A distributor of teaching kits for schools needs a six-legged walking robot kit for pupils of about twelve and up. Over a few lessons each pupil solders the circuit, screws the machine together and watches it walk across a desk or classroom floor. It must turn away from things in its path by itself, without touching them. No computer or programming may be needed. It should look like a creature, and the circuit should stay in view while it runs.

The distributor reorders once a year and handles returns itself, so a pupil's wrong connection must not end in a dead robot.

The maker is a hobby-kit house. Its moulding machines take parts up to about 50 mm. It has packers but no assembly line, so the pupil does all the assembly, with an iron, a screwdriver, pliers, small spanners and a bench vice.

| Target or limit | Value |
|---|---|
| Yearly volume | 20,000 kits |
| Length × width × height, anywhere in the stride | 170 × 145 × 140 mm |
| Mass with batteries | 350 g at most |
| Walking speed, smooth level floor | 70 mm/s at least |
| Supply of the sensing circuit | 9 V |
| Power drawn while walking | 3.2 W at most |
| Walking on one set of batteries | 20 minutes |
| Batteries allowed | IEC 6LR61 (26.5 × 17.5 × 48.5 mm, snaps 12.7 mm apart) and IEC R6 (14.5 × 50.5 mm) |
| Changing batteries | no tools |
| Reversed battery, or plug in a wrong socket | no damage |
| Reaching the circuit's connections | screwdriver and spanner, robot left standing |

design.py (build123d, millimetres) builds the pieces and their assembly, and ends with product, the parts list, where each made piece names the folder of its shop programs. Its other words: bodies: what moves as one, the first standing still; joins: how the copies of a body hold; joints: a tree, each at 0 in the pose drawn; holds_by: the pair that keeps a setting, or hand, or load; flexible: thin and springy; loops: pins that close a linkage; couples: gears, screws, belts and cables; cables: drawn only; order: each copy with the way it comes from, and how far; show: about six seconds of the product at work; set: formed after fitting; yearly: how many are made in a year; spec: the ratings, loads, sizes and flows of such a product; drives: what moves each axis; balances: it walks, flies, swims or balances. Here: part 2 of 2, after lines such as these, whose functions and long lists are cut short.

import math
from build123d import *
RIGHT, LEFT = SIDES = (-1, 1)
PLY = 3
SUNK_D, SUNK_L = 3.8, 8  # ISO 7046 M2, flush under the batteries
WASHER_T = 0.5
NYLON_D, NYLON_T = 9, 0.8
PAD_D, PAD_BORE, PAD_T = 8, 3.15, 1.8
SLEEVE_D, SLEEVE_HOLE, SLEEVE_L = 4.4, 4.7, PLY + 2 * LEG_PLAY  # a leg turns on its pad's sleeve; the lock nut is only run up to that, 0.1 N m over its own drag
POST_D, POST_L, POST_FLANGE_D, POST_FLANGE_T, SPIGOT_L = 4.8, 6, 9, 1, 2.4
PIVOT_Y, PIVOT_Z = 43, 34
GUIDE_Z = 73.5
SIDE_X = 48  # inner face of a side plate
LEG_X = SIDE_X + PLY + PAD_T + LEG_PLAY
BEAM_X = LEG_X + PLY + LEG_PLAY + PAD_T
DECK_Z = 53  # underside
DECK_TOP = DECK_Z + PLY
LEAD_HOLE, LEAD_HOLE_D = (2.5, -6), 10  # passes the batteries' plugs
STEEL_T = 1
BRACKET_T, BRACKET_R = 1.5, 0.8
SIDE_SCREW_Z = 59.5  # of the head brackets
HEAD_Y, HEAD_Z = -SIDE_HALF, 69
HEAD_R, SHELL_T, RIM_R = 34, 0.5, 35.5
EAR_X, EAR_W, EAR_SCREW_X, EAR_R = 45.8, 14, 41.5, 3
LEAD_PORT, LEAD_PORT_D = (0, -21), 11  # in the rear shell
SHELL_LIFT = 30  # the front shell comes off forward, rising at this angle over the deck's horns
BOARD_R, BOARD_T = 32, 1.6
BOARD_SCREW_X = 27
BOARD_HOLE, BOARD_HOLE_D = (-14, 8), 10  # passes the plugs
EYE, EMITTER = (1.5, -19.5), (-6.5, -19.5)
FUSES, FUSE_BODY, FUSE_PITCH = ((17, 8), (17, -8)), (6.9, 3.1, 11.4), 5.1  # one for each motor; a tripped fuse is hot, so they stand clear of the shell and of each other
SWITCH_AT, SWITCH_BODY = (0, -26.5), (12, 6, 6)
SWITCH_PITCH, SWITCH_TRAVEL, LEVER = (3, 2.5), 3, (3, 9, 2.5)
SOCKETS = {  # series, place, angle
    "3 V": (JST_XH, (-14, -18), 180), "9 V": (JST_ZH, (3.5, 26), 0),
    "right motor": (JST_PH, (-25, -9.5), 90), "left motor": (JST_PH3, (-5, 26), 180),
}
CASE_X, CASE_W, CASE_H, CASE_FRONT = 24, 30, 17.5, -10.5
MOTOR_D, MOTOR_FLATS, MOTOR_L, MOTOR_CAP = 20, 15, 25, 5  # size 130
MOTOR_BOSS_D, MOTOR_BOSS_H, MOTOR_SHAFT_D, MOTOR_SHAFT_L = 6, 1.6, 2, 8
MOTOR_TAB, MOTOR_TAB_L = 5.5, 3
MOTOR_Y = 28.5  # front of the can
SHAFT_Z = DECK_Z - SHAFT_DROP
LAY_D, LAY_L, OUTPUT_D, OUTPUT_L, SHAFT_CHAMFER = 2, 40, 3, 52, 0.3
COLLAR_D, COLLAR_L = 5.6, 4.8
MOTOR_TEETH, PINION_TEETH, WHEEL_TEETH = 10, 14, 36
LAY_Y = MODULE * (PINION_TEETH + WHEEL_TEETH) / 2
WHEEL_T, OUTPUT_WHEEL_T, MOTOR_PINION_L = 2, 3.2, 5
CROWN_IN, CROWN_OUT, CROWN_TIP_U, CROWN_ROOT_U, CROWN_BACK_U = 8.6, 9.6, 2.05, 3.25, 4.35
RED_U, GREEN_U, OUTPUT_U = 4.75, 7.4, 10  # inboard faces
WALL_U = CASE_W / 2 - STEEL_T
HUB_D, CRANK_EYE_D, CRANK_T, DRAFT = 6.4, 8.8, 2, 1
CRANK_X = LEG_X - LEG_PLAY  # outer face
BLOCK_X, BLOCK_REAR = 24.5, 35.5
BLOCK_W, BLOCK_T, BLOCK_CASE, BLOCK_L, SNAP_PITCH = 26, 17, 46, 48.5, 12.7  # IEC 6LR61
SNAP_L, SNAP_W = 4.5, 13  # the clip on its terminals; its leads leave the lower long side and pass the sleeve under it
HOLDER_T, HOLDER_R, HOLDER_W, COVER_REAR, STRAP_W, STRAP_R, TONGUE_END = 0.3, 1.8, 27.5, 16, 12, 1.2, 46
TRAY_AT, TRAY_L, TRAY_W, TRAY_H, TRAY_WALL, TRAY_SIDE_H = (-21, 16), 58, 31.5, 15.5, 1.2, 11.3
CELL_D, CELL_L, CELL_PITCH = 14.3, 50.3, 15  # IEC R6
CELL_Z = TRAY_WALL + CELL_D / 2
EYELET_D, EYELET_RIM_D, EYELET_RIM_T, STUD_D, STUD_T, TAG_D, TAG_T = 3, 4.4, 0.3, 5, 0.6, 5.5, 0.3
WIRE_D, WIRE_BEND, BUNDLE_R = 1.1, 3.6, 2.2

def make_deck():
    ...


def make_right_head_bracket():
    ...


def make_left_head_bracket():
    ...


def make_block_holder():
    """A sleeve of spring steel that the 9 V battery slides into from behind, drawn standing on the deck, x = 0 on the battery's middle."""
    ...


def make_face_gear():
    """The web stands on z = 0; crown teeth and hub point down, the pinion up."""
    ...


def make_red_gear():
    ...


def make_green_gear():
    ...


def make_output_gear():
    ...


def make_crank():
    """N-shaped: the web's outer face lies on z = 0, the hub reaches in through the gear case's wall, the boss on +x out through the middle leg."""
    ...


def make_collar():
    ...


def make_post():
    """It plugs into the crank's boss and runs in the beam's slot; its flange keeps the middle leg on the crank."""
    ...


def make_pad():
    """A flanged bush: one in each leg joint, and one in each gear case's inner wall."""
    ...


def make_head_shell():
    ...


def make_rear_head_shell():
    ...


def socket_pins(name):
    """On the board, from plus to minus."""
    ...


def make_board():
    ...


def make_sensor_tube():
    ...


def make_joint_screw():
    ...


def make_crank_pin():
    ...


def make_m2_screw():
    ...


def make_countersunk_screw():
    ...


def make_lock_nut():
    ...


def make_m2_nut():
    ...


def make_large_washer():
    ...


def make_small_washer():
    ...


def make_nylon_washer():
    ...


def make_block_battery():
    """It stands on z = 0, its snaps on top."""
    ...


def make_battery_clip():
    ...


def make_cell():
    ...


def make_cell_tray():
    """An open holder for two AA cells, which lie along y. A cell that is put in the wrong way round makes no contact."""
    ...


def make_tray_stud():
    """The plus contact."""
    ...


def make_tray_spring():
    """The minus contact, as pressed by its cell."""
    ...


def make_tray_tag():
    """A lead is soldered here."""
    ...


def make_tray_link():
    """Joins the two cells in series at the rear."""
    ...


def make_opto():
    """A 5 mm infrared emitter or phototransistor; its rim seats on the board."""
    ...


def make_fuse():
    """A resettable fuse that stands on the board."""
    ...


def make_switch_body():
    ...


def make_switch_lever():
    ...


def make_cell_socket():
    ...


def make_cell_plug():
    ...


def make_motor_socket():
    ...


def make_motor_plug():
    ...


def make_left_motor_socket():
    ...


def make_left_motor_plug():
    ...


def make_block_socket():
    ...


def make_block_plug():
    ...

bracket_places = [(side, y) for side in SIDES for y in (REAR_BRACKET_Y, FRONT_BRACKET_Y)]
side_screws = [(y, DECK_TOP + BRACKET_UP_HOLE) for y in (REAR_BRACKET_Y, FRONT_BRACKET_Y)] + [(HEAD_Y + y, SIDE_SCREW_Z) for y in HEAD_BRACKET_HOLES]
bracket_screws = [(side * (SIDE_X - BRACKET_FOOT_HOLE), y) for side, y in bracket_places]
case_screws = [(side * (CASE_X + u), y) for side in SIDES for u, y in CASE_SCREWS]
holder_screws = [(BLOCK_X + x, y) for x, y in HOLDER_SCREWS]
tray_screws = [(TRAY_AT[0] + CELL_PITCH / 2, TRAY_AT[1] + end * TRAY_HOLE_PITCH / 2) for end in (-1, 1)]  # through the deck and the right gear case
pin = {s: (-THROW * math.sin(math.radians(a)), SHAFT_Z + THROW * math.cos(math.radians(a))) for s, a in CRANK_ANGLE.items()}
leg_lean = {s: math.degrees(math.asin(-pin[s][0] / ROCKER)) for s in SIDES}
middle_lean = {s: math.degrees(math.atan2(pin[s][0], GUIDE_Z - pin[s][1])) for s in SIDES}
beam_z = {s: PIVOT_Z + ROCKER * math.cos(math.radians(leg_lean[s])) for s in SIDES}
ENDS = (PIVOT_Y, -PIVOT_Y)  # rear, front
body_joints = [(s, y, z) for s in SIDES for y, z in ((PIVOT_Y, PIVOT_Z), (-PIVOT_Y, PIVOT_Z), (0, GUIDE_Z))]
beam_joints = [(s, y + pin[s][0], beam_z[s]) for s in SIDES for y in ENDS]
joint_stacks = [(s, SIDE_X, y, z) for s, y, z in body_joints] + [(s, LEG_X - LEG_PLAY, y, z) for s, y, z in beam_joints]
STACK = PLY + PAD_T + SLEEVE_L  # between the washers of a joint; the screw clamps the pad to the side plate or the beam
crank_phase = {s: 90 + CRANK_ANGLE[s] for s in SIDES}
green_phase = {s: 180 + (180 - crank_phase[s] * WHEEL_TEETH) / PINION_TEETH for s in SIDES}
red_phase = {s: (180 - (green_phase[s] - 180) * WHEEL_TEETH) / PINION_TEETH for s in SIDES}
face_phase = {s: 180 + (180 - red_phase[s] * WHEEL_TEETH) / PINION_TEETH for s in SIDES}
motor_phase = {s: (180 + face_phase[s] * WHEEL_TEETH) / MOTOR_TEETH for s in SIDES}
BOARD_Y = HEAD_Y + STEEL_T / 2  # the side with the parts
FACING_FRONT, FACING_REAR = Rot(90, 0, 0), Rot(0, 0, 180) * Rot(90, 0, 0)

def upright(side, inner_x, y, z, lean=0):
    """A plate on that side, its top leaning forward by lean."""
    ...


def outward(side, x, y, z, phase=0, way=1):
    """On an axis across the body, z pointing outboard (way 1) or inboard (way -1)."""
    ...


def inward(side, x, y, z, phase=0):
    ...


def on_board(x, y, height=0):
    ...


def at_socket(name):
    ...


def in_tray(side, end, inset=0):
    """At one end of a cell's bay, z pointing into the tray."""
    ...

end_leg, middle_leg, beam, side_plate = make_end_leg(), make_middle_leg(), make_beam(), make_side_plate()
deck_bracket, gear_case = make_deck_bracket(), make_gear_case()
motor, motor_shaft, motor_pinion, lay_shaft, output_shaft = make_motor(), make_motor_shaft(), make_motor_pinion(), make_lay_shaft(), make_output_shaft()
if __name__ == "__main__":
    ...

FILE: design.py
    face_gear, red_gear, green_gear, output_gear = make_face_gear(), make_red_gear(), make_green_gear(), make_output_gear()
    crank, collar, post, pad = make_crank(), make_collar(), make_post(), make_pad()
    joint_screw, crank_pin, m2_screw, countersunk_screw = make_joint_screw(), make_crank_pin(), make_m2_screw(), make_countersunk_screw()
    lock_nut, m2_nut, large_washer, small_washer, nylon_washer = make_lock_nut(), make_m2_nut(), make_large_washer(), make_small_washer(), make_nylon_washer()
    cell, tray_stud, tray_spring, tray_tag = make_cell(), make_tray_stud(), make_tray_spring(), make_tray_tag()
    opto, fuse = make_opto(), make_fuse()
    ear = STEEL_T / 2 + SHELL_T
    post_x = CRANK_X + SLEEVE_L
    hanging = Rot(180, 0, 0)
    block_z = DECK_TOP + HOLDER_T + BLOCK_T / 2
    assembly = Compound(children=[
        Pos(0, 0, DECK_Z) * make_deck(),  # Deck-1
        *[upright(s, SIDE_X, 0, 0) * side_plate for s in SIDES],  # Side plate
        *[Pos(s * SIDE_X, y, DECK_TOP) * Rot(0, 0, 90 + s * 90) * deck_bracket for s, y in bracket_places],  # Deck bracket
        *[upright(s, LEG_X, y, PIVOT_Z, leg_lean[s]) * end_leg for s in SIDES for y in ENDS],  # End leg
        *[upright(s, LEG_X, *pin[s], middle_lean[s]) * middle_leg for s in SIDES],  # Middle leg
        *[upright(s, BEAM_X, pin[s][0], beam_z[s]) * beam for s in SIDES],  # Beam
        *[outward(s, x + STACK + WASHER_T, y, z) * joint_screw for s, x, y, z in joint_stacks],  # Joint screw
        *[outward(s, x + STACK, y, z) * large_washer for s, x, y, z in joint_stacks],  # Large washer
        *[inward(s, x, y, z) * large_washer for s, x, y, z in joint_stacks],  # Large washer
        *[outward(s, SIDE_X + PLY, y, z) * pad for s, y, z in body_joints],  # Pad
        *[inward(s, BEAM_X, y, z) * pad for s, y, z in beam_joints],  # Pad
        *[inward(s, CASE_X - WALL_U + PAD_T, 0, SHAFT_Z) * pad for s in SIDES],  # Pad
        *[inward(s, x - WASHER_T, y, z) * lock_nut for s, x, y, z in joint_stacks],  # Lock nut
        *[inward(s, CRANK_X - CRANK_T, *pin[s], crank_phase[s]) * lock_nut for s in SIDES],  # Lock nut
        *[outward(s, post_x, *pin[s]) * post for s in SIDES],  # Post
        *[outward(s, post_x + POST_L, *pin[s]) * nylon_washer for s in SIDES],  # Nylon washer
        *[outward(s, post_x + POST_L + NYLON_T, *pin[s]) * crank_pin for s in SIDES],  # Crank pin
        *[inward(s, CRANK_X, 0, SHAFT_Z, crank_phase[s]) * crank for s in SIDES],  # Crank
        *[Pos(s * CASE_X, 0, DECK_Z) * Rot(0, 180, 0) * gear_case for s in SIDES],  # Gear case
        *[Pos(s * CASE_X, MOTOR_Y, SHAFT_Z) * FACING_FRONT * motor for s in SIDES],  # Motor
        *[Pos(s * CASE_X, MOTOR_Y, SHAFT_Z) * FACING_FRONT * motor_shaft for s in SIDES],  # Motor shaft
        *[Pos(s * CASE_X, MOTOR_Y - MOTOR_SHAFT_L + MOTOR_PINION_L, SHAFT_Z) * FACING_FRONT * Rot(0, 0, s * motor_phase[s]) * motor_pinion for s in SIDES],  # Motor pinion
        *[outward(s, CASE_X + CROWN_ROOT_U, LAY_Y, SHAFT_Z, face_phase[s]) * face_gear for s in SIDES],  # Face gear
        *[outward(s, CASE_X + RED_U, 0, SHAFT_Z, red_phase[s]) * red_gear for s in SIDES],  # Red gear
        *[outward(s, CASE_X + GREEN_U, LAY_Y, SHAFT_Z, green_phase[s]) * green_gear for s in SIDES],  # Green gear
        *[outward(s, CASE_X + OUTPUT_U, 0, SHAFT_Z, crank_phase[s]) * output_gear for s in SIDES],  # Output gear
        *[outward(s, CASE_X - LAY_L / 2, LAY_Y, SHAFT_Z) * lay_shaft for s in SIDES],  # Lay shaft
        *[inward(s, CRANK_X, 0, SHAFT_Z, crank_phase[s]) * output_shaft for s in SIDES],  # Output shaft
        *[outward(s, CASE_X + way * (LAY_L / 2 - COLLAR_L), LAY_Y, SHAFT_Z, way=way) * collar for way in (-1, 1) for s in SIDES],  # Collar
        Pos(0, HEAD_Y, HEAD_Z) * make_right_head_bracket(),  # Right head bracket-1
        Pos(0, HEAD_Y, HEAD_Z) * make_left_head_bracket(),  # Left head bracket-1
        Pos(0, HEAD_Y, HEAD_Z) * FACING_FRONT * make_head_shell(),  # Head shell-1
        Pos(0, HEAD_Y, HEAD_Z) * FACING_REAR * make_rear_head_shell(),  # Rear head shell-1
        on_board(0, 0, -BOARD_T) * make_board(),  # Board-1
        on_board(*EMITTER) * opto,  # Emitter-1
        on_board(*EYE) * opto,  # Phototransistor-1
        on_board(*EYE, 1) * make_sensor_tube(),  # Sensor tube-1
        *[on_board(*at) * fuse for at in FUSES],  # Motor fuse
        on_board(*SWITCH_AT) * make_switch_body(),  # Switch body-1
        on_board(*SWITCH_AT) * make_switch_lever(),  # Switch lever-1
        at_socket("3 V") * make_cell_socket(),  # Cell socket-1
        at_socket("3 V") * make_cell_plug(),  # Cell plug-1
        at_socket("9 V") * make_block_socket(),  # Block socket-1
        at_socket("9 V") * make_block_plug(),  # Block plug-1
        at_socket("right motor") * make_motor_socket(),  # Motor socket-1
        at_socket("right motor") * make_motor_plug(),  # Motor plug-1
        at_socket("left motor") * make_left_motor_socket(),  # Left motor socket-1
        at_socket("left motor") * make_left_motor_plug(),  # Left motor plug-1
        *[outward(s, SIDE_X + PLY, y, z) * m2_screw for s in SIDES for y, z in side_screws],  # M2 screw
        *[on_board(s * BOARD_SCREW_X, 0, STEEL_T + WASHER_T) * m2_screw for s in SIDES],  # M2 screw
        *[Pos(s * EAR_SCREW_X, HEAD_Y - ear - WASHER_T, HEAD_Z) * FACING_FRONT * m2_screw for s in SIDES],  # M2 screw
        *[Pos(*at, DECK_TOP + BRACKET_T) * m2_screw for at in bracket_screws],  # M2 screw
        *[Pos(*at, DECK_TOP + HOLDER_T) * m2_screw for at in holder_screws],  # M2 screw
        *[Pos(*at, DECK_TOP) * countersunk_screw for at in case_screws],  # Countersunk screw
        *[Pos(*at, DECK_TOP + TRAY_WALL) * countersunk_screw for at in tray_screws],  # Countersunk screw
        *[inward(s, SIDE_X - (STEEL_T if z == SIDE_SCREW_Z else BRACKET_T), y, z) * m2_nut for s in SIDES for y, z in side_screws],  # M2 nut
        *[Pos(s * BOARD_SCREW_X, BOARD_Y + BOARD_T, HEAD_Z) * FACING_REAR * m2_nut for s in SIDES],  # M2 nut
        *[Pos(s * EAR_SCREW_X, HEAD_Y + ear, HEAD_Z) * FACING_REAR * m2_nut for s in SIDES],  # M2 nut
        *[Pos(*at, DECK_Z - WASHER_T) * hanging * m2_nut for at in bracket_screws + holder_screws],  # M2 nut
        *[Pos(*at, DECK_Z - STEEL_T) * hanging * m2_nut for at in case_screws + tray_screws],  # M2 nut
        *[on_board(s * BOARD_SCREW_X, 0, STEEL_T) * small_washer for s in SIDES],  # Small washer
        *[Pos(s * EAR_SCREW_X, HEAD_Y - ear, HEAD_Z) * FACING_FRONT * small_washer for s in SIDES],  # Small washer
        *[Pos(*at, DECK_Z) * hanging * small_washer for at in bracket_screws + holder_screws],  # Small washer
        Pos(BLOCK_X, 0, DECK_TOP) * make_block_holder(),  # Block holder-1
        Pos(BLOCK_X, BLOCK_REAR, block_z) * FACING_FRONT * make_block_battery(),  # Block battery-1
        Pos(BLOCK_X, BLOCK_REAR - BLOCK_CASE, block_z) * FACING_FRONT * make_battery_clip(),  # Battery clip-1
        Pos(*TRAY_AT, DECK_TOP) * make_cell_tray(),  # Cell tray-1
        *[in_tray(s, s) * tray_stud for s in SIDES],  # Tray stud
        *[in_tray(s, -s) * tray_spring for s in SIDES],  # Tray spring
        *[in_tray(s, -1, -TRAY_WALL) * Rot(180, 0, 0) * tray_tag for s in SIDES],  # Tray tag
        in_tray(0, 1, -TRAY_WALL) * Rot(180, 0, 0) * make_tray_link(),  # Tray link-1
        *[in_tray(s, s, STUD_T + CELL_L) * Rot(180, 0, 0) * cell for s in SIDES],  # Cell
    ])

UP, DOWN, FRONT, REAR, ACROSS = [0, 0, 1], [0, 0, -1], [0, -1, 0], [0, 1, 0], [1, 0, 0]
NAMED_SIDES = (("right", RIGHT, 1), ("left", LEFT, 2))  # name, side, number of its copies
STAGE = WHEEL_TEETH / PINION_TEETH
FIRST_STAGE = WHEEL_TEETH / MOTOR_TEETH
RATIO, EFFICIENCY = FIRST_STAGE * STAGE ** 3, 0.6
MOTOR_TORQUE, MOTOR_STALL, MOTOR_RPM = 0.0018, 0.0035, 6500


def copies(name, *numbers):
    return [f"{name}-{n}" for n in numbers]


def put(names, way=None, travel=20):
    return {"put": names, "from": way, "travel": travel} if way else {"put": names}


def joint_hardware(*joints):
    return [name for j in joints for name in (f"Joint screw-{j}", f"Lock nut-{j}", *copies("Large washer", j, j + 10), f"Pad-{j}")]


def side_bodies(name, n):
    return {
        f"{name} crank": [*[f"{piece}-{n}" for piece in ("Crank", "Output shaft", "Output gear", "Crank pin", "Post", "Nylon washer")], f"Lock nut-{10 + n}"],
        f"{name} middle leg": [f"Middle leg-{n}"],
        f"{name} rear leg": [f"End leg-{2 * n - 1}"],
        f"{name} front leg": [f"End leg-{2 * n}"],
        f"{name} beam": [f"Beam-{n}", *joint_hardware(5 + 2 * n, 6 + 2 * n)],
        f"{name} green gear": [f"Green gear-{n}"],
        f"{name} red gear": [f"Red gear-{n}"],
        f"{name} face gear": [f"Face gear-{n}"],
        f"{name} rotor": [f"Motor shaft-{n}", f"Motor pinion-{n}"],
    }


def side_joints(name, s):
    hinge = lambda body, on, x, y, z, axis=ACROSS: {"name": f"{name} {body}", "type": "hinge", "on": on, "moves": f"{name} {body}", "at": [s * x, y, z], "axis": axis}
    return [
        hinge("crank", "frame", CASE_X, 0, SHAFT_Z),
        hinge("middle leg", f"{name} crank", LEG_X + PLY / 2, *pin[s]),
        hinge("rear leg", "frame", LEG_X + PLY / 2, PIVOT_Y, PIVOT_Z),
        hinge("front leg", "frame", LEG_X + PLY / 2, -PIVOT_Y, PIVOT_Z),
        hinge("beam", f"{name} rear leg", LEG_X + PLY / 2, PIVOT_Y + pin[s][0], beam_z[s]),
        hinge("green gear", "frame", CASE_X + GREEN_U, LAY_Y, SHAFT_Z),
        hinge("red gear", "frame", CASE_X + RED_U, 0, SHAFT_Z),
        hinge("face gear", "frame", CASE_X + CROWN_ROOT_U, LAY_Y, SHAFT_Z),
        hinge("rotor", "frame", CASE_X, MOTOR_Y, SHAFT_Z, REAR),
    ]


def side_loops(name, s):
    return [
        {"between": [f"{name} middle leg", "frame"], "type": "slot", "at": [s * (LEG_X + PLY / 2), 0, GUIDE_Z], "axis": ACROSS, "along": list(Vector(UP).rotate(Axis.X, middle_lean[s]))},
        {"between": [f"{name} beam", f"{name} crank"], "type": "slot", "at": [s * (BEAM_X + PLY / 2), *pin[s]], "axis": ACROSS, "along": UP},
        {"between": [f"{name} front leg", f"{name} beam"], "at": [s * (LEG_X + PLY / 2), pin[s][0] - PIVOT_Y, beam_z[s]], "axis": ACROSS},
    ]


def side_couples(name, s, n):
    return [
        {"follows": f"{name} green gear", "drive": f"{name} crank", "ratio": -STAGE, "between": [f"Green gear-{n}", f"Output gear-{n}"]},
        {"follows": f"{name} red gear", "drive": f"{name} green gear", "ratio": -STAGE, "between": [f"Red gear-{n}", f"Green gear-{n}"]},
        {"follows": f"{name} face gear", "drive": f"{name} red gear", "ratio": -STAGE, "between": [f"Face gear-{n}", f"Red gear-{n}"]},
        {"follows": f"{name} rotor", "drive": f"{name} face gear", "ratio": -s * FIRST_STAGE, "between": [f"Motor pinion-{n}", f"Face gear-{n}"]},
    ]


def side_joins(n):
    return [
        [f"Gear case-{n}", f"Motor-{n}", "stake"],
        [f"Motor pinion-{n}", f"Motor shaft-{n}", "press"],
        [f"Output gear-{n}", f"Output shaft-{n}", "press"],
        [f"Crank-{n}", f"Output shaft-{n}", "press"],
        [f"Lock nut-{10 + n}", f"Crank-{n}", "press"],
        [f"Collar-{n}", f"Lay shaft-{n}", "press"],
        [f"Collar-{n + 2}", f"Lay shaft-{n}", "press"],
    ]


def gearbox_steps(name, s, n):
    """The collars go on flush with the lay shaft's ends; output gear and crank are pressed up to the square's shoulder."""
    out, inboard = [s, 0, 0], [-s, 0, 0]
    into_case = lambda copy, way, shift=1.5: {"put": [copy], "path": [[shift * v for v in way], [0, 0, -25]]}
    return [
        {"group": f"{name} motor", "steps": [put([f"Motor-{n}", f"Motor shaft-{n}"]), put([f"Motor pinion-{n}"], FRONT, 10)]},
        {"group": f"{name} crank", "steps": [put([f"Crank-{n}"]), put([f"Lock nut-{10 + n}"], inboard, 15)]},
        {"group": f"{name} gearbox", "steps": [
            put([f"@{name} motor"]), put([f"Gear case-{n}"], UP, 30), into_case(f"Pad-{10 + n}", out, 4),
            into_case(f"Face gear-{n}", out), into_case(f"Red gear-{n}", FRONT), into_case(f"Green gear-{n}", REAR), into_case(f"Output gear-{n}", FRONT),
            put([f"Lay shaft-{n}"], out, 45), put([f"Collar-{n}"], inboard, 10), put([f"Collar-{n + 2}"], out, 10),
            put([f"Output shaft-{n}"], inboard, 55), put([f"@{name} crank"], out)]},
        put([f"@{name} gearbox"], DOWN, 30),
        put(copies("Countersunk screw", 2 * n - 1, 2 * n), UP), put(copies("M2 nut", 17 + 2 * n, 18 + 2 * n), DOWN),
    ]


def through_side_plate(s, *numbers):
    return [put(copies("M2 screw", *numbers), [s, 0, 0]), put(copies("M2 nut", *numbers), [-s, 0, 0], 6.5)]


def through_deck(*numbers):
    return [put(copies("M2 screw", *numbers), UP), put(copies("Small washer", *[k - 8 for k in numbers]), DOWN), put(copies("M2 nut", *numbers), DOWN)]


def leg_steps(name, s, n):
    """One joint at a time. Beam and end legs are joined aside; the crank pin holds that set while its two pivot screws go in."""
    out, inboard = [s, 0, 0], [-s, 0, 0]
    screw_in = lambda j: [put([f"Large washer-{j}"], out, 5), put([f"Joint screw-{j}"], out)]
    nut_on = lambda j: [put([f"Large washer-{10 + j}"], inboard, 6), put([f"Lock nut-{j}"], inboard, 6)]
    pad_on = lambda j: put([f"Pad-{j}"], inboard, 12)
    guide, pivots, eyes, legs = 3 * n, (3 * n - 2, 3 * n - 1), (5 + 2 * n, 6 + 2 * n), copies("End leg", 2 * n - 1, 2 * n)
    return [
        {"group": f"{name} middle leg", "steps": [put([f"Middle leg-{n}"]), pad_on(guide), *screw_in(guide)]},
        put([f"@{name} middle leg"], out), *nut_on(guide), put([f"Post-{n}"], out, 12),
        {"group": f"{name} end legs", "steps": [
            put([f"Beam-{n}"]), *[step for j, leg in zip(eyes, legs) for step in (*screw_in(j), pad_on(j), put([leg], inboard, 12), *nut_on(j))], *map(pad_on, pivots)]},
        put([f"@{name} end legs"], out), put([f"Nylon washer-{n}"], out, 5), put([f"Crank pin-{n}"], out, 25),
        *[step for j in pivots for step in screw_in(j) + nut_on(j)],
    ]


def lead(colour, *corners):
    """A wire along straight runs, rounded at each corner."""
    points = [Vector(c) for c in corners]
    through = [(points[0], points[1] - points[0])]
    for before, corner, after in zip(points, points[1:], points[2:]):
        come, go = (corner - before).normalized(), (after - corner).normalized()
        cut = WIRE_BEND * math.tan(math.radians(come.get_angle(go)) / 2)
        middle = (corner + (go - come).normalized() * (math.hypot(WIRE_BEND, cut) - WIRE_BEND), come + go)
        through += [middle] if cut < WIRE_D / 2 else [(corner - come * cut, come), middle, (corner + go * cut, go)]
    through.append((points[-1], points[-1] - points[-2]))
    return {"d": WIRE_D, "finish": f"{colour} plastic", "through": [["frame", list(at), list(way.normalized())] for at, way in through]}


def from_plug(name, pole, lane, rise, *loop):
    """From a plug, over the board, back through its hole and out at the rear shell's port; lane is its place in the bundle."""
    shift = Vector(BUNDLE_R, 0, 0).rotate(Axis.Y, -45 * lane)
    at = lambda x, y, height: on_board(x, y, height).position
    (x, y, _), top = socket_pins(name)[0 if pole == "+" else -1], SOCKETS[name][0][3]
    port = at(*LEAD_PORT, 0) + shift
    mitre = Vector(0, -0.85 * shift.dot((at(*LEAD_PORT, 0) - at(*BOARD_HOLE, 0)).normalized()), 0)  # the outer leads turn later
    return [at(x, y, top), at(x, y, top + rise), *[at(*point) for point in loop[:-1]], at(*BOARD_HOLE, loop[-1]) + shift,
            at(*BOARD_HOLE, -9) + shift + mitre, port + mitre + (0, 14, 0), port + (0, HEAD_R - 4, 0)]


def to_motor(s, tab, lane_x):
    """Back between the gearboxes, above the shafts, to a motor's tag."""
    y, z, low = MOTOR_Y + MOTOR_L + MOTOR_TAB_L - 1, SHAFT_Z + tab * MOTOR_TAB, SHAFT_Z + MOTOR_TAB - 2
    run = [(lane_x, CASE_FRONT + 1.5, z)] if tab > 0 else [(lane_x, CASE_FRONT - 1.5, low), (lane_x, MOTOR_Y, low)]
    return [*run, (lane_x, y, z), (s * (CASE_X - 1), y, z)]


def to_tray(s, x, z):
    tag_x, tag_y = TRAY_AT[0] + s * CELL_PITCH / 2, TRAY_AT[1] - TRAY_L / 2 - TAG_T - EYELET_RIM_T - WIRE_D / 2
    return [(x, LEAD_HOLE[1], DECK_Z - 3), (x, LEAD_HOLE[1], z), (x, tag_y, z), (tag_x, tag_y, z), (tag_x, tag_y, DECK_TOP + CELL_Z)]


def to_clip(reach, lane):
    """A loop under the deck lets the clip follow the battery out of its holder; reach is half the loop's width. On the deck the lead runs under the clip to its middle."""
    low, turn, rise_y, clip_y = DECK_Z - 4, MOTOR_Y - 8 + reach, LEAD_HOLE[1] + 1.5, BLOCK_REAR - BLOCK_CASE - SNAP_L / 2 + lane * WIRE_D / 2
    z, end_z = DECK_TOP + HOLDER_T + WIRE_D / 2, DECK_TOP + HOLDER_T + (BLOCK_T - SNAP_W) / 2 + 0.5
    return [(-reach, CASE_FRONT, low), (-reach, turn, low), (reach, turn, low), (reach, rise_y, low), (reach, rise_y, z), (reach, clip_y, z),
            (BLOCK_X - (end_z - z), clip_y, z), (BLOCK_X, clip_y, end_z)]


GREEN = "#3d7c70 paint"
DRIVE_MOTOR = "brushed DC motor 130, 3 V, 6500 rpm under load, 1.8 mN m, 2 A at stall, knurled 2 mm shaft"
TRAY = "battery holder 2 x AA, 58 x 31.5 x 15.5, polarised, leads, 3 V"
SWITCH = "slide switch DPDT, right angle, 12 V DC 4 A"
made = lambda folder, material, finish: {"folder": folder, "material": material, "finish": finish}
connector = lambda name, grams: {"bought": name, "material": "PA66 and brass", "finish": "white plastic", "grams": grams}
PLUGS = ["Cell plug-1", "Block plug-1", "Motor plug-1", "Left motor plug-1"]
HEADERS = [name.replace("plug", "socket") for name in PLUGS]
product = {
    "name": "Six-legged walking robot kit",
    "yearly": 20000,
    "pieces": {
        "Deck": made("deck", "plywood", GREEN),
        "Side plate": made("side_plate", "plywood", GREEN),
        "End leg": made("end_leg", "plywood", GREEN),
        "Middle leg": made("middle_leg", "plywood", GREEN),
        "Beam": made("beam", "plywood", GREEN),
        "Deck bracket": made("deck_bracket", "steel DC01", "zinc steel"),
        "Right head bracket": made("right_head_bracket", "steel DC01", "zinc steel"),
        "Left head bracket": made("left_head_bracket", "steel DC01", "zinc steel"),
        "Gear case": {**made("gear_case", "steel DC01", "zinc steel"), "set": True},
        "Block holder": {**made("block_holder", "spring steel", "black paint"), "flexible": True},
        "Motor pinion": made("motor_pinion", "PA6", "white plastic"),
        "Face gear": made("face_gear", "acetal (POM)", "white plastic"),
        "Red gear": made("red_gear", "acetal (POM)", "red plastic"),
        "Green gear": made("green_gear", "acetal (POM)", "green plastic"),
        "Output gear": made("output_gear", "acetal (POM)", "white plastic"),
        "Crank": made("crank", "PA6", "white plastic"),
        "Collar": made("collar", "PA6", "white plastic"),
        "Post": made("post", "PA6", "white plastic"),
        "Pad": made("pad", "PA6", "#c8d6da plastic"),
        "Lay shaft": made("lay_shaft", "cold-heading steel C10C", "nickel"),
        "Output shaft": made("output_shaft", "cold-heading steel C10C", "nickel"),
        "Head shell": made("head_shell", "PETG", "clear"),
        "Rear head shell": made("rear_head_shell", "PETG", "clear"),
        "Sensor tube": made("sensor_tube", "LDPE", "black plastic"),
        "Board": made("board", "FR4", "dark green plastic"),
        "Joint screw": {"bought": "ISO7045 M3x14", "finish": "nickel"},
        "Crank pin": {"bought": "ISO7045 M3x18", "finish": "nickel"},
        "M2 screw": {"bought": "ISO7045 M2x10", "finish": "nickel"},
        "Countersunk screw": {"bought": "countersunk screw M2 x 8, cross recess, ISO 7046", "material": "steel", "finish": "nickel", "grams": 0.2,
                              "threads": [{"male": True, "d": 2, "pitch": 0.4, "from": [0, 0, 1 - SUNK_D / 2], "to": [0, 0, -SUNK_L]}]},
        "Lock nut": {"bought": "ISO10511 M3"},
        "M2 nut": {"bought": "ISO4032 M2"},
        "Large washer": {"bought": "washer 3.2 x 10 x 0.5", "material": "steel", "finish": "nickel", "grams": 0.28},
        "Small washer": {"bought": "washer 2.6 x 6 x 0.5", "material": "steel", "finish": "nickel", "grams": 0.09},
        "Nylon washer": {"bought": "plastic washer M3, 3.2 x 9 x 0.8, wide, nylon", "material": "pa66", "finish": "#c8d6da plastic", "grams": 0.05},
        "Motor": {"bought": DRIVE_MOTOR, "material": "steel", "finish": "zinc steel", "grams": 16.6},
        "Motor shaft": {"bought": DRIVE_MOTOR, "material": "steel", "finish": "steel", "grams": 0.4},
        "Block battery": {"bought": "9 V battery 6LR61 alkaline, 0.55 Ah", "material": "steel case with cells", "finish": "#b03a34 paint", "grams": 46},
        "Battery clip": {"bought": "snap clip for a 9 V battery, T type, two leads of 230 mm", "material": "PVC", "finish": "black plastic", "grams": 2},
        "Cell": {"bought": "CELL AA", "finish": "#22282a paint", "grams": 23},
        "Cell tray": {"bought": TRAY, "material": "PP", "finish": "black plastic", "grams": 5},
        "Tray stud": {"bought": TRAY, "material": "steel", "finish": "nickel", "grams": 0.2},
        "Tray spring": {"bought": TRAY, "material": "spring steel", "finish": "nickel", "grams": 0.4, "flexible": True},
        "Tray tag": {"bought": TRAY, "material": "brass", "finish": "nickel", "grams": 0.05},
        "Tray link": {"bought": TRAY, "material": "brass", "finish": "nickel", "grams": 0.2},
        "Emitter": {"bought": "infrared LED 5 mm, 940 nm, 100 mA, 0.15 W", "material": "epoxy", "finish": "clear", "grams": 0.3},
        "Phototransistor": {"bought": "infrared phototransistor 5 mm, 940 nm", "material": "epoxy", "finish": "black plastic", "grams": 0.3},
        "Motor fuse": {"bought": "resettable fuse, radial leads, 16 V, holds 0.75 A, trips at 1.3 A, 0.23 ohm at most", "material": "epoxy", "finish": "yellow plastic", "grams": 0.3},
        "Switch body": {"bought": SWITCH, "material": "steel", "finish": "black plastic", "grams": 1.2},
        "Switch lever": {"bought": SWITCH, "material": "acetal", "finish": "black plastic", "grams": 0.1},
        "Cell socket": connector("header JST B2B-XH-A, 2 ways, keyed, 3 A", 0.3),
        "Cell plug": connector("plug JST XHP-2 with crimp contacts, keyed, 3 A", 0.2),
        "Motor socket": connector("header JST B2B-PH-K, 2 ways, keyed, 2 A", 0.15),
        "Motor plug": connector("plug JST PHR-2 with crimp contacts, keyed, 2 A", 0.1),
        "Left motor socket": connector("header JST B3B-PH-K, 3 ways, keyed, 2 A", 0.2),
        "Left motor plug": connector("plug JST PHR-3 with two crimp contacts, keyed, 2 A", 0.1),
        "Block socket": connector("header JST B2B-ZR, 2 ways, keyed, 1 A", 0.1),
        "Block plug": connector("plug JST ZHR-2 with crimp contacts, keyed, 1 A", 0.05),
    },
    "bodies": {"frame": ["Deck-1"], "switch lever": ["Switch lever-1"], **side_bodies("right", 1), **side_bodies("left", 2)},
    "joins": [
        *side_joins(1), *side_joins(2),
        *[[part, "Board-1", "solder"] for part in ("Emitter-1", "Phototransistor-1", "Switch body-1", *copies("Motor fuse", 1, 2), *HEADERS)],
        *[[*pair, "press"] for pair in zip(PLUGS, HEADERS)],  # sprung contacts, pulled off by hand
        ["Sensor tube-1", "Phototransistor-1", "press"],
        ["Battery clip-1", "Block battery-1", "press"],  # press studs, pulled off by hand
        *[[f"Cell-{n}", "Cell tray-1", "snap"] for n in (1, 2)],
    ],
    "joints": [
        *side_joints("right", RIGHT), *side_joints("left", LEFT),
        {"name": "switch", "type": "slide", "on": "frame", "moves": "switch lever", "at": list(on_board(*SWITCH_AT, SWITCH_BODY[2] / 2).position), "axis": ACROSS, "range": [0, SWITCH_TRAVEL],
         "holds_by": ["Switch lever-1", "Switch body-1"]},
    ],
    "loops": [loop for name, s, n in NAMED_SIDES for loop in side_loops(name, s)],
    "couples": [couple for side in NAMED_SIDES for couple in side_couples(*side)],
    # Ratings with 3 V on the leads; the bridge's 0.06 ohm costs the right motor 0.03 V walking and 4% at stall, a fuse's 0.23 ohm costs either motor up to 0.12 V and 13%
    "drives": [{"joint": f"{name} crank", "by": [f"Motor-{n}", f"Motor shaft-{n}"], "rated": MOTOR_TORQUE * RATIO * EFFICIENCY, "peak": MOTOR_STALL * RATIO * EFFICIENCY,
                "speed": 6 * MOTOR_RPM / RATIO} for name, s, n in NAMED_SIDES],
    "balances": True,
    # 9 V rail: the block battery, 17 mA, red and black from the clip to the ZH plug, through one pole of the switch and a diode to emitter, receiver, timer and gates.
    # 3 V rail: two AA cells, 1 A walking and 3 A with both motors stalled, red and black from the tray to the XH plug, through the other pole and a resettable fuse for each motor, the right one's ahead of its bridge, to the motors alone. The tray's ribs keep reversed cells off the bridge's body diodes.
    # Right motor: yellow and green to a two-way PH plug, from the four-transistor bridge, which reverses it for 1.5 s at an obstacle. Left motor: orange and blue to the outer ways of a three-way PH plug, always forward.
    # The gear trains are mirror images, so the left motor turns the other way: its upper, dotted tag takes the blue minus lead.
    #. The switch is the stop: it cuts both rails. Two screws free the front shell and open the sockets to a finger.
    "cables": [
        lead("yellow", *from_plug("right motor", "+", 6, 4, 12), *to_motor(RIGHT, 1, -6.2)),
        lead("green", *from_plug("right motor", "-", 5, 4, 12), *to_motor(RIGHT, -1, -7.5)),
        lead("#e8602c", *from_plug("left motor", "+", 7, 4, (-5, 14, 14), 13), *to_motor(LEFT, -1, 6.2)),
        lead("blue", *from_plug("left motor", "-", 0, 4, (-7, 15, 12), 12), *to_motor(LEFT, 1, 7.5)),
        lead("red", *from_plug("3 V", "+", 1, 4, 17), *to_tray(RIGHT, 1.2, DECK_TOP + 2)),
        lead("black", *from_plug("3 V", "-", 2, 4, 17), *to_tray(LEFT, -0.3, DECK_TOP + 3.3)),
        lead("red", *from_plug("9 V", "+", 3, 6, (0, 19, 17), (-12, 16, 17), 15), *to_clip(3.9, -1)),
        lead("black", *from_plug("9 V", "-", 4, 9, (-3, 23, 17), (-21, 15, 14), 12), *to_clip(5.2, 1)),
    ],
    "order": [
        put(["Deck-1"]),
        *gearbox_steps(*NAMED_SIDES[0]), *gearbox_steps(*NAMED_SIDES[1]),
        put(copies("Deck bracket", 1, 2, 3, 4), UP), *through_deck(13, 14, 15, 16),
        put(["Block holder-1"], UP, 30), *through_deck(17, 18),
        put(["Cell tray-1", "Tray link-1", *[f"Tray {part}-{n}" for part in ("stud", "spring", "tag") for n in (1, 2)]], UP, 30),
        put(copies("Countersunk screw", 5, 6), UP), put(copies("M2 nut", 23, 24), DOWN),
        *[step for name, s, n in NAMED_SIDES for step in (put([f"Side plate-{n}"], UP, 45), *through_side_plate(s, 4 * n - 3, 4 * n - 2))],
        {"group": "9 V battery", "steps": [put(["Block battery-1"]), put(["Battery clip-1"], FRONT, 10)]},
        put(["@9 V battery"], REAR, 80),
        {"group": "head", "steps": [
            put(["Board-1"]), put(["Emitter-1", "Phototransistor-1", *copies("Motor fuse", 1, 2), *HEADERS], FRONT), put(["Switch body-1", "Switch lever-1"], FRONT),
            put(["Sensor tube-1"], FRONT), put(["Right head bracket-1", "Left head bracket-1"], FRONT),
            put(copies("Small washer", 1, 2), FRONT), put(copies("M2 screw", 9, 10), FRONT), put(copies("M2 nut", 9, 10), REAR), put(["Rear head shell-1"], REAR, 40)]},
        put(["@head"], UP, 70),
        *[step for name, s, n in NAMED_SIDES for step in through_side_plate(s, 4 * n - 1, 4 * n)],
        put(PLUGS, FRONT),  # with their leads, through the port and the board's hole, the largest first
        put(["Head shell-1"], list(Vector(FRONT).rotate(Axis.X, -SHELL_LIFT)), 50),
        put(copies("Small washer", 3, 4), FRONT), put(copies("M2 screw", 11, 12), FRONT), put(copies("M2 nut", 11, 12), REAR),
        *leg_steps(*NAMED_SIDES[0]), *leg_steps(*NAMED_SIDES[1]),
        put(copies("Cell", 1, 2), UP),
    ],
    "show": [
        {"move": {"switch": SWITCH_TRAVEL}, "seconds": 0.4},
        {"move": {"right crank": 980, "left crank": 1080}, "seconds": 2.6, "steady": True},
        {"move": {"right crank": 260, "left crank": 1800}, "seconds": 1.6, "steady": True},
        {"move": {"right crank": 980, "left crank": 2520}, "seconds": 1.6, "steady": True},
    ],
    # There are two supplies: 9 V for the sensor, and 3 V, which gives nearly all the watts, for the motors
    "spec": {"grams": 310, "volts": 9, "watts": 3.2},
}
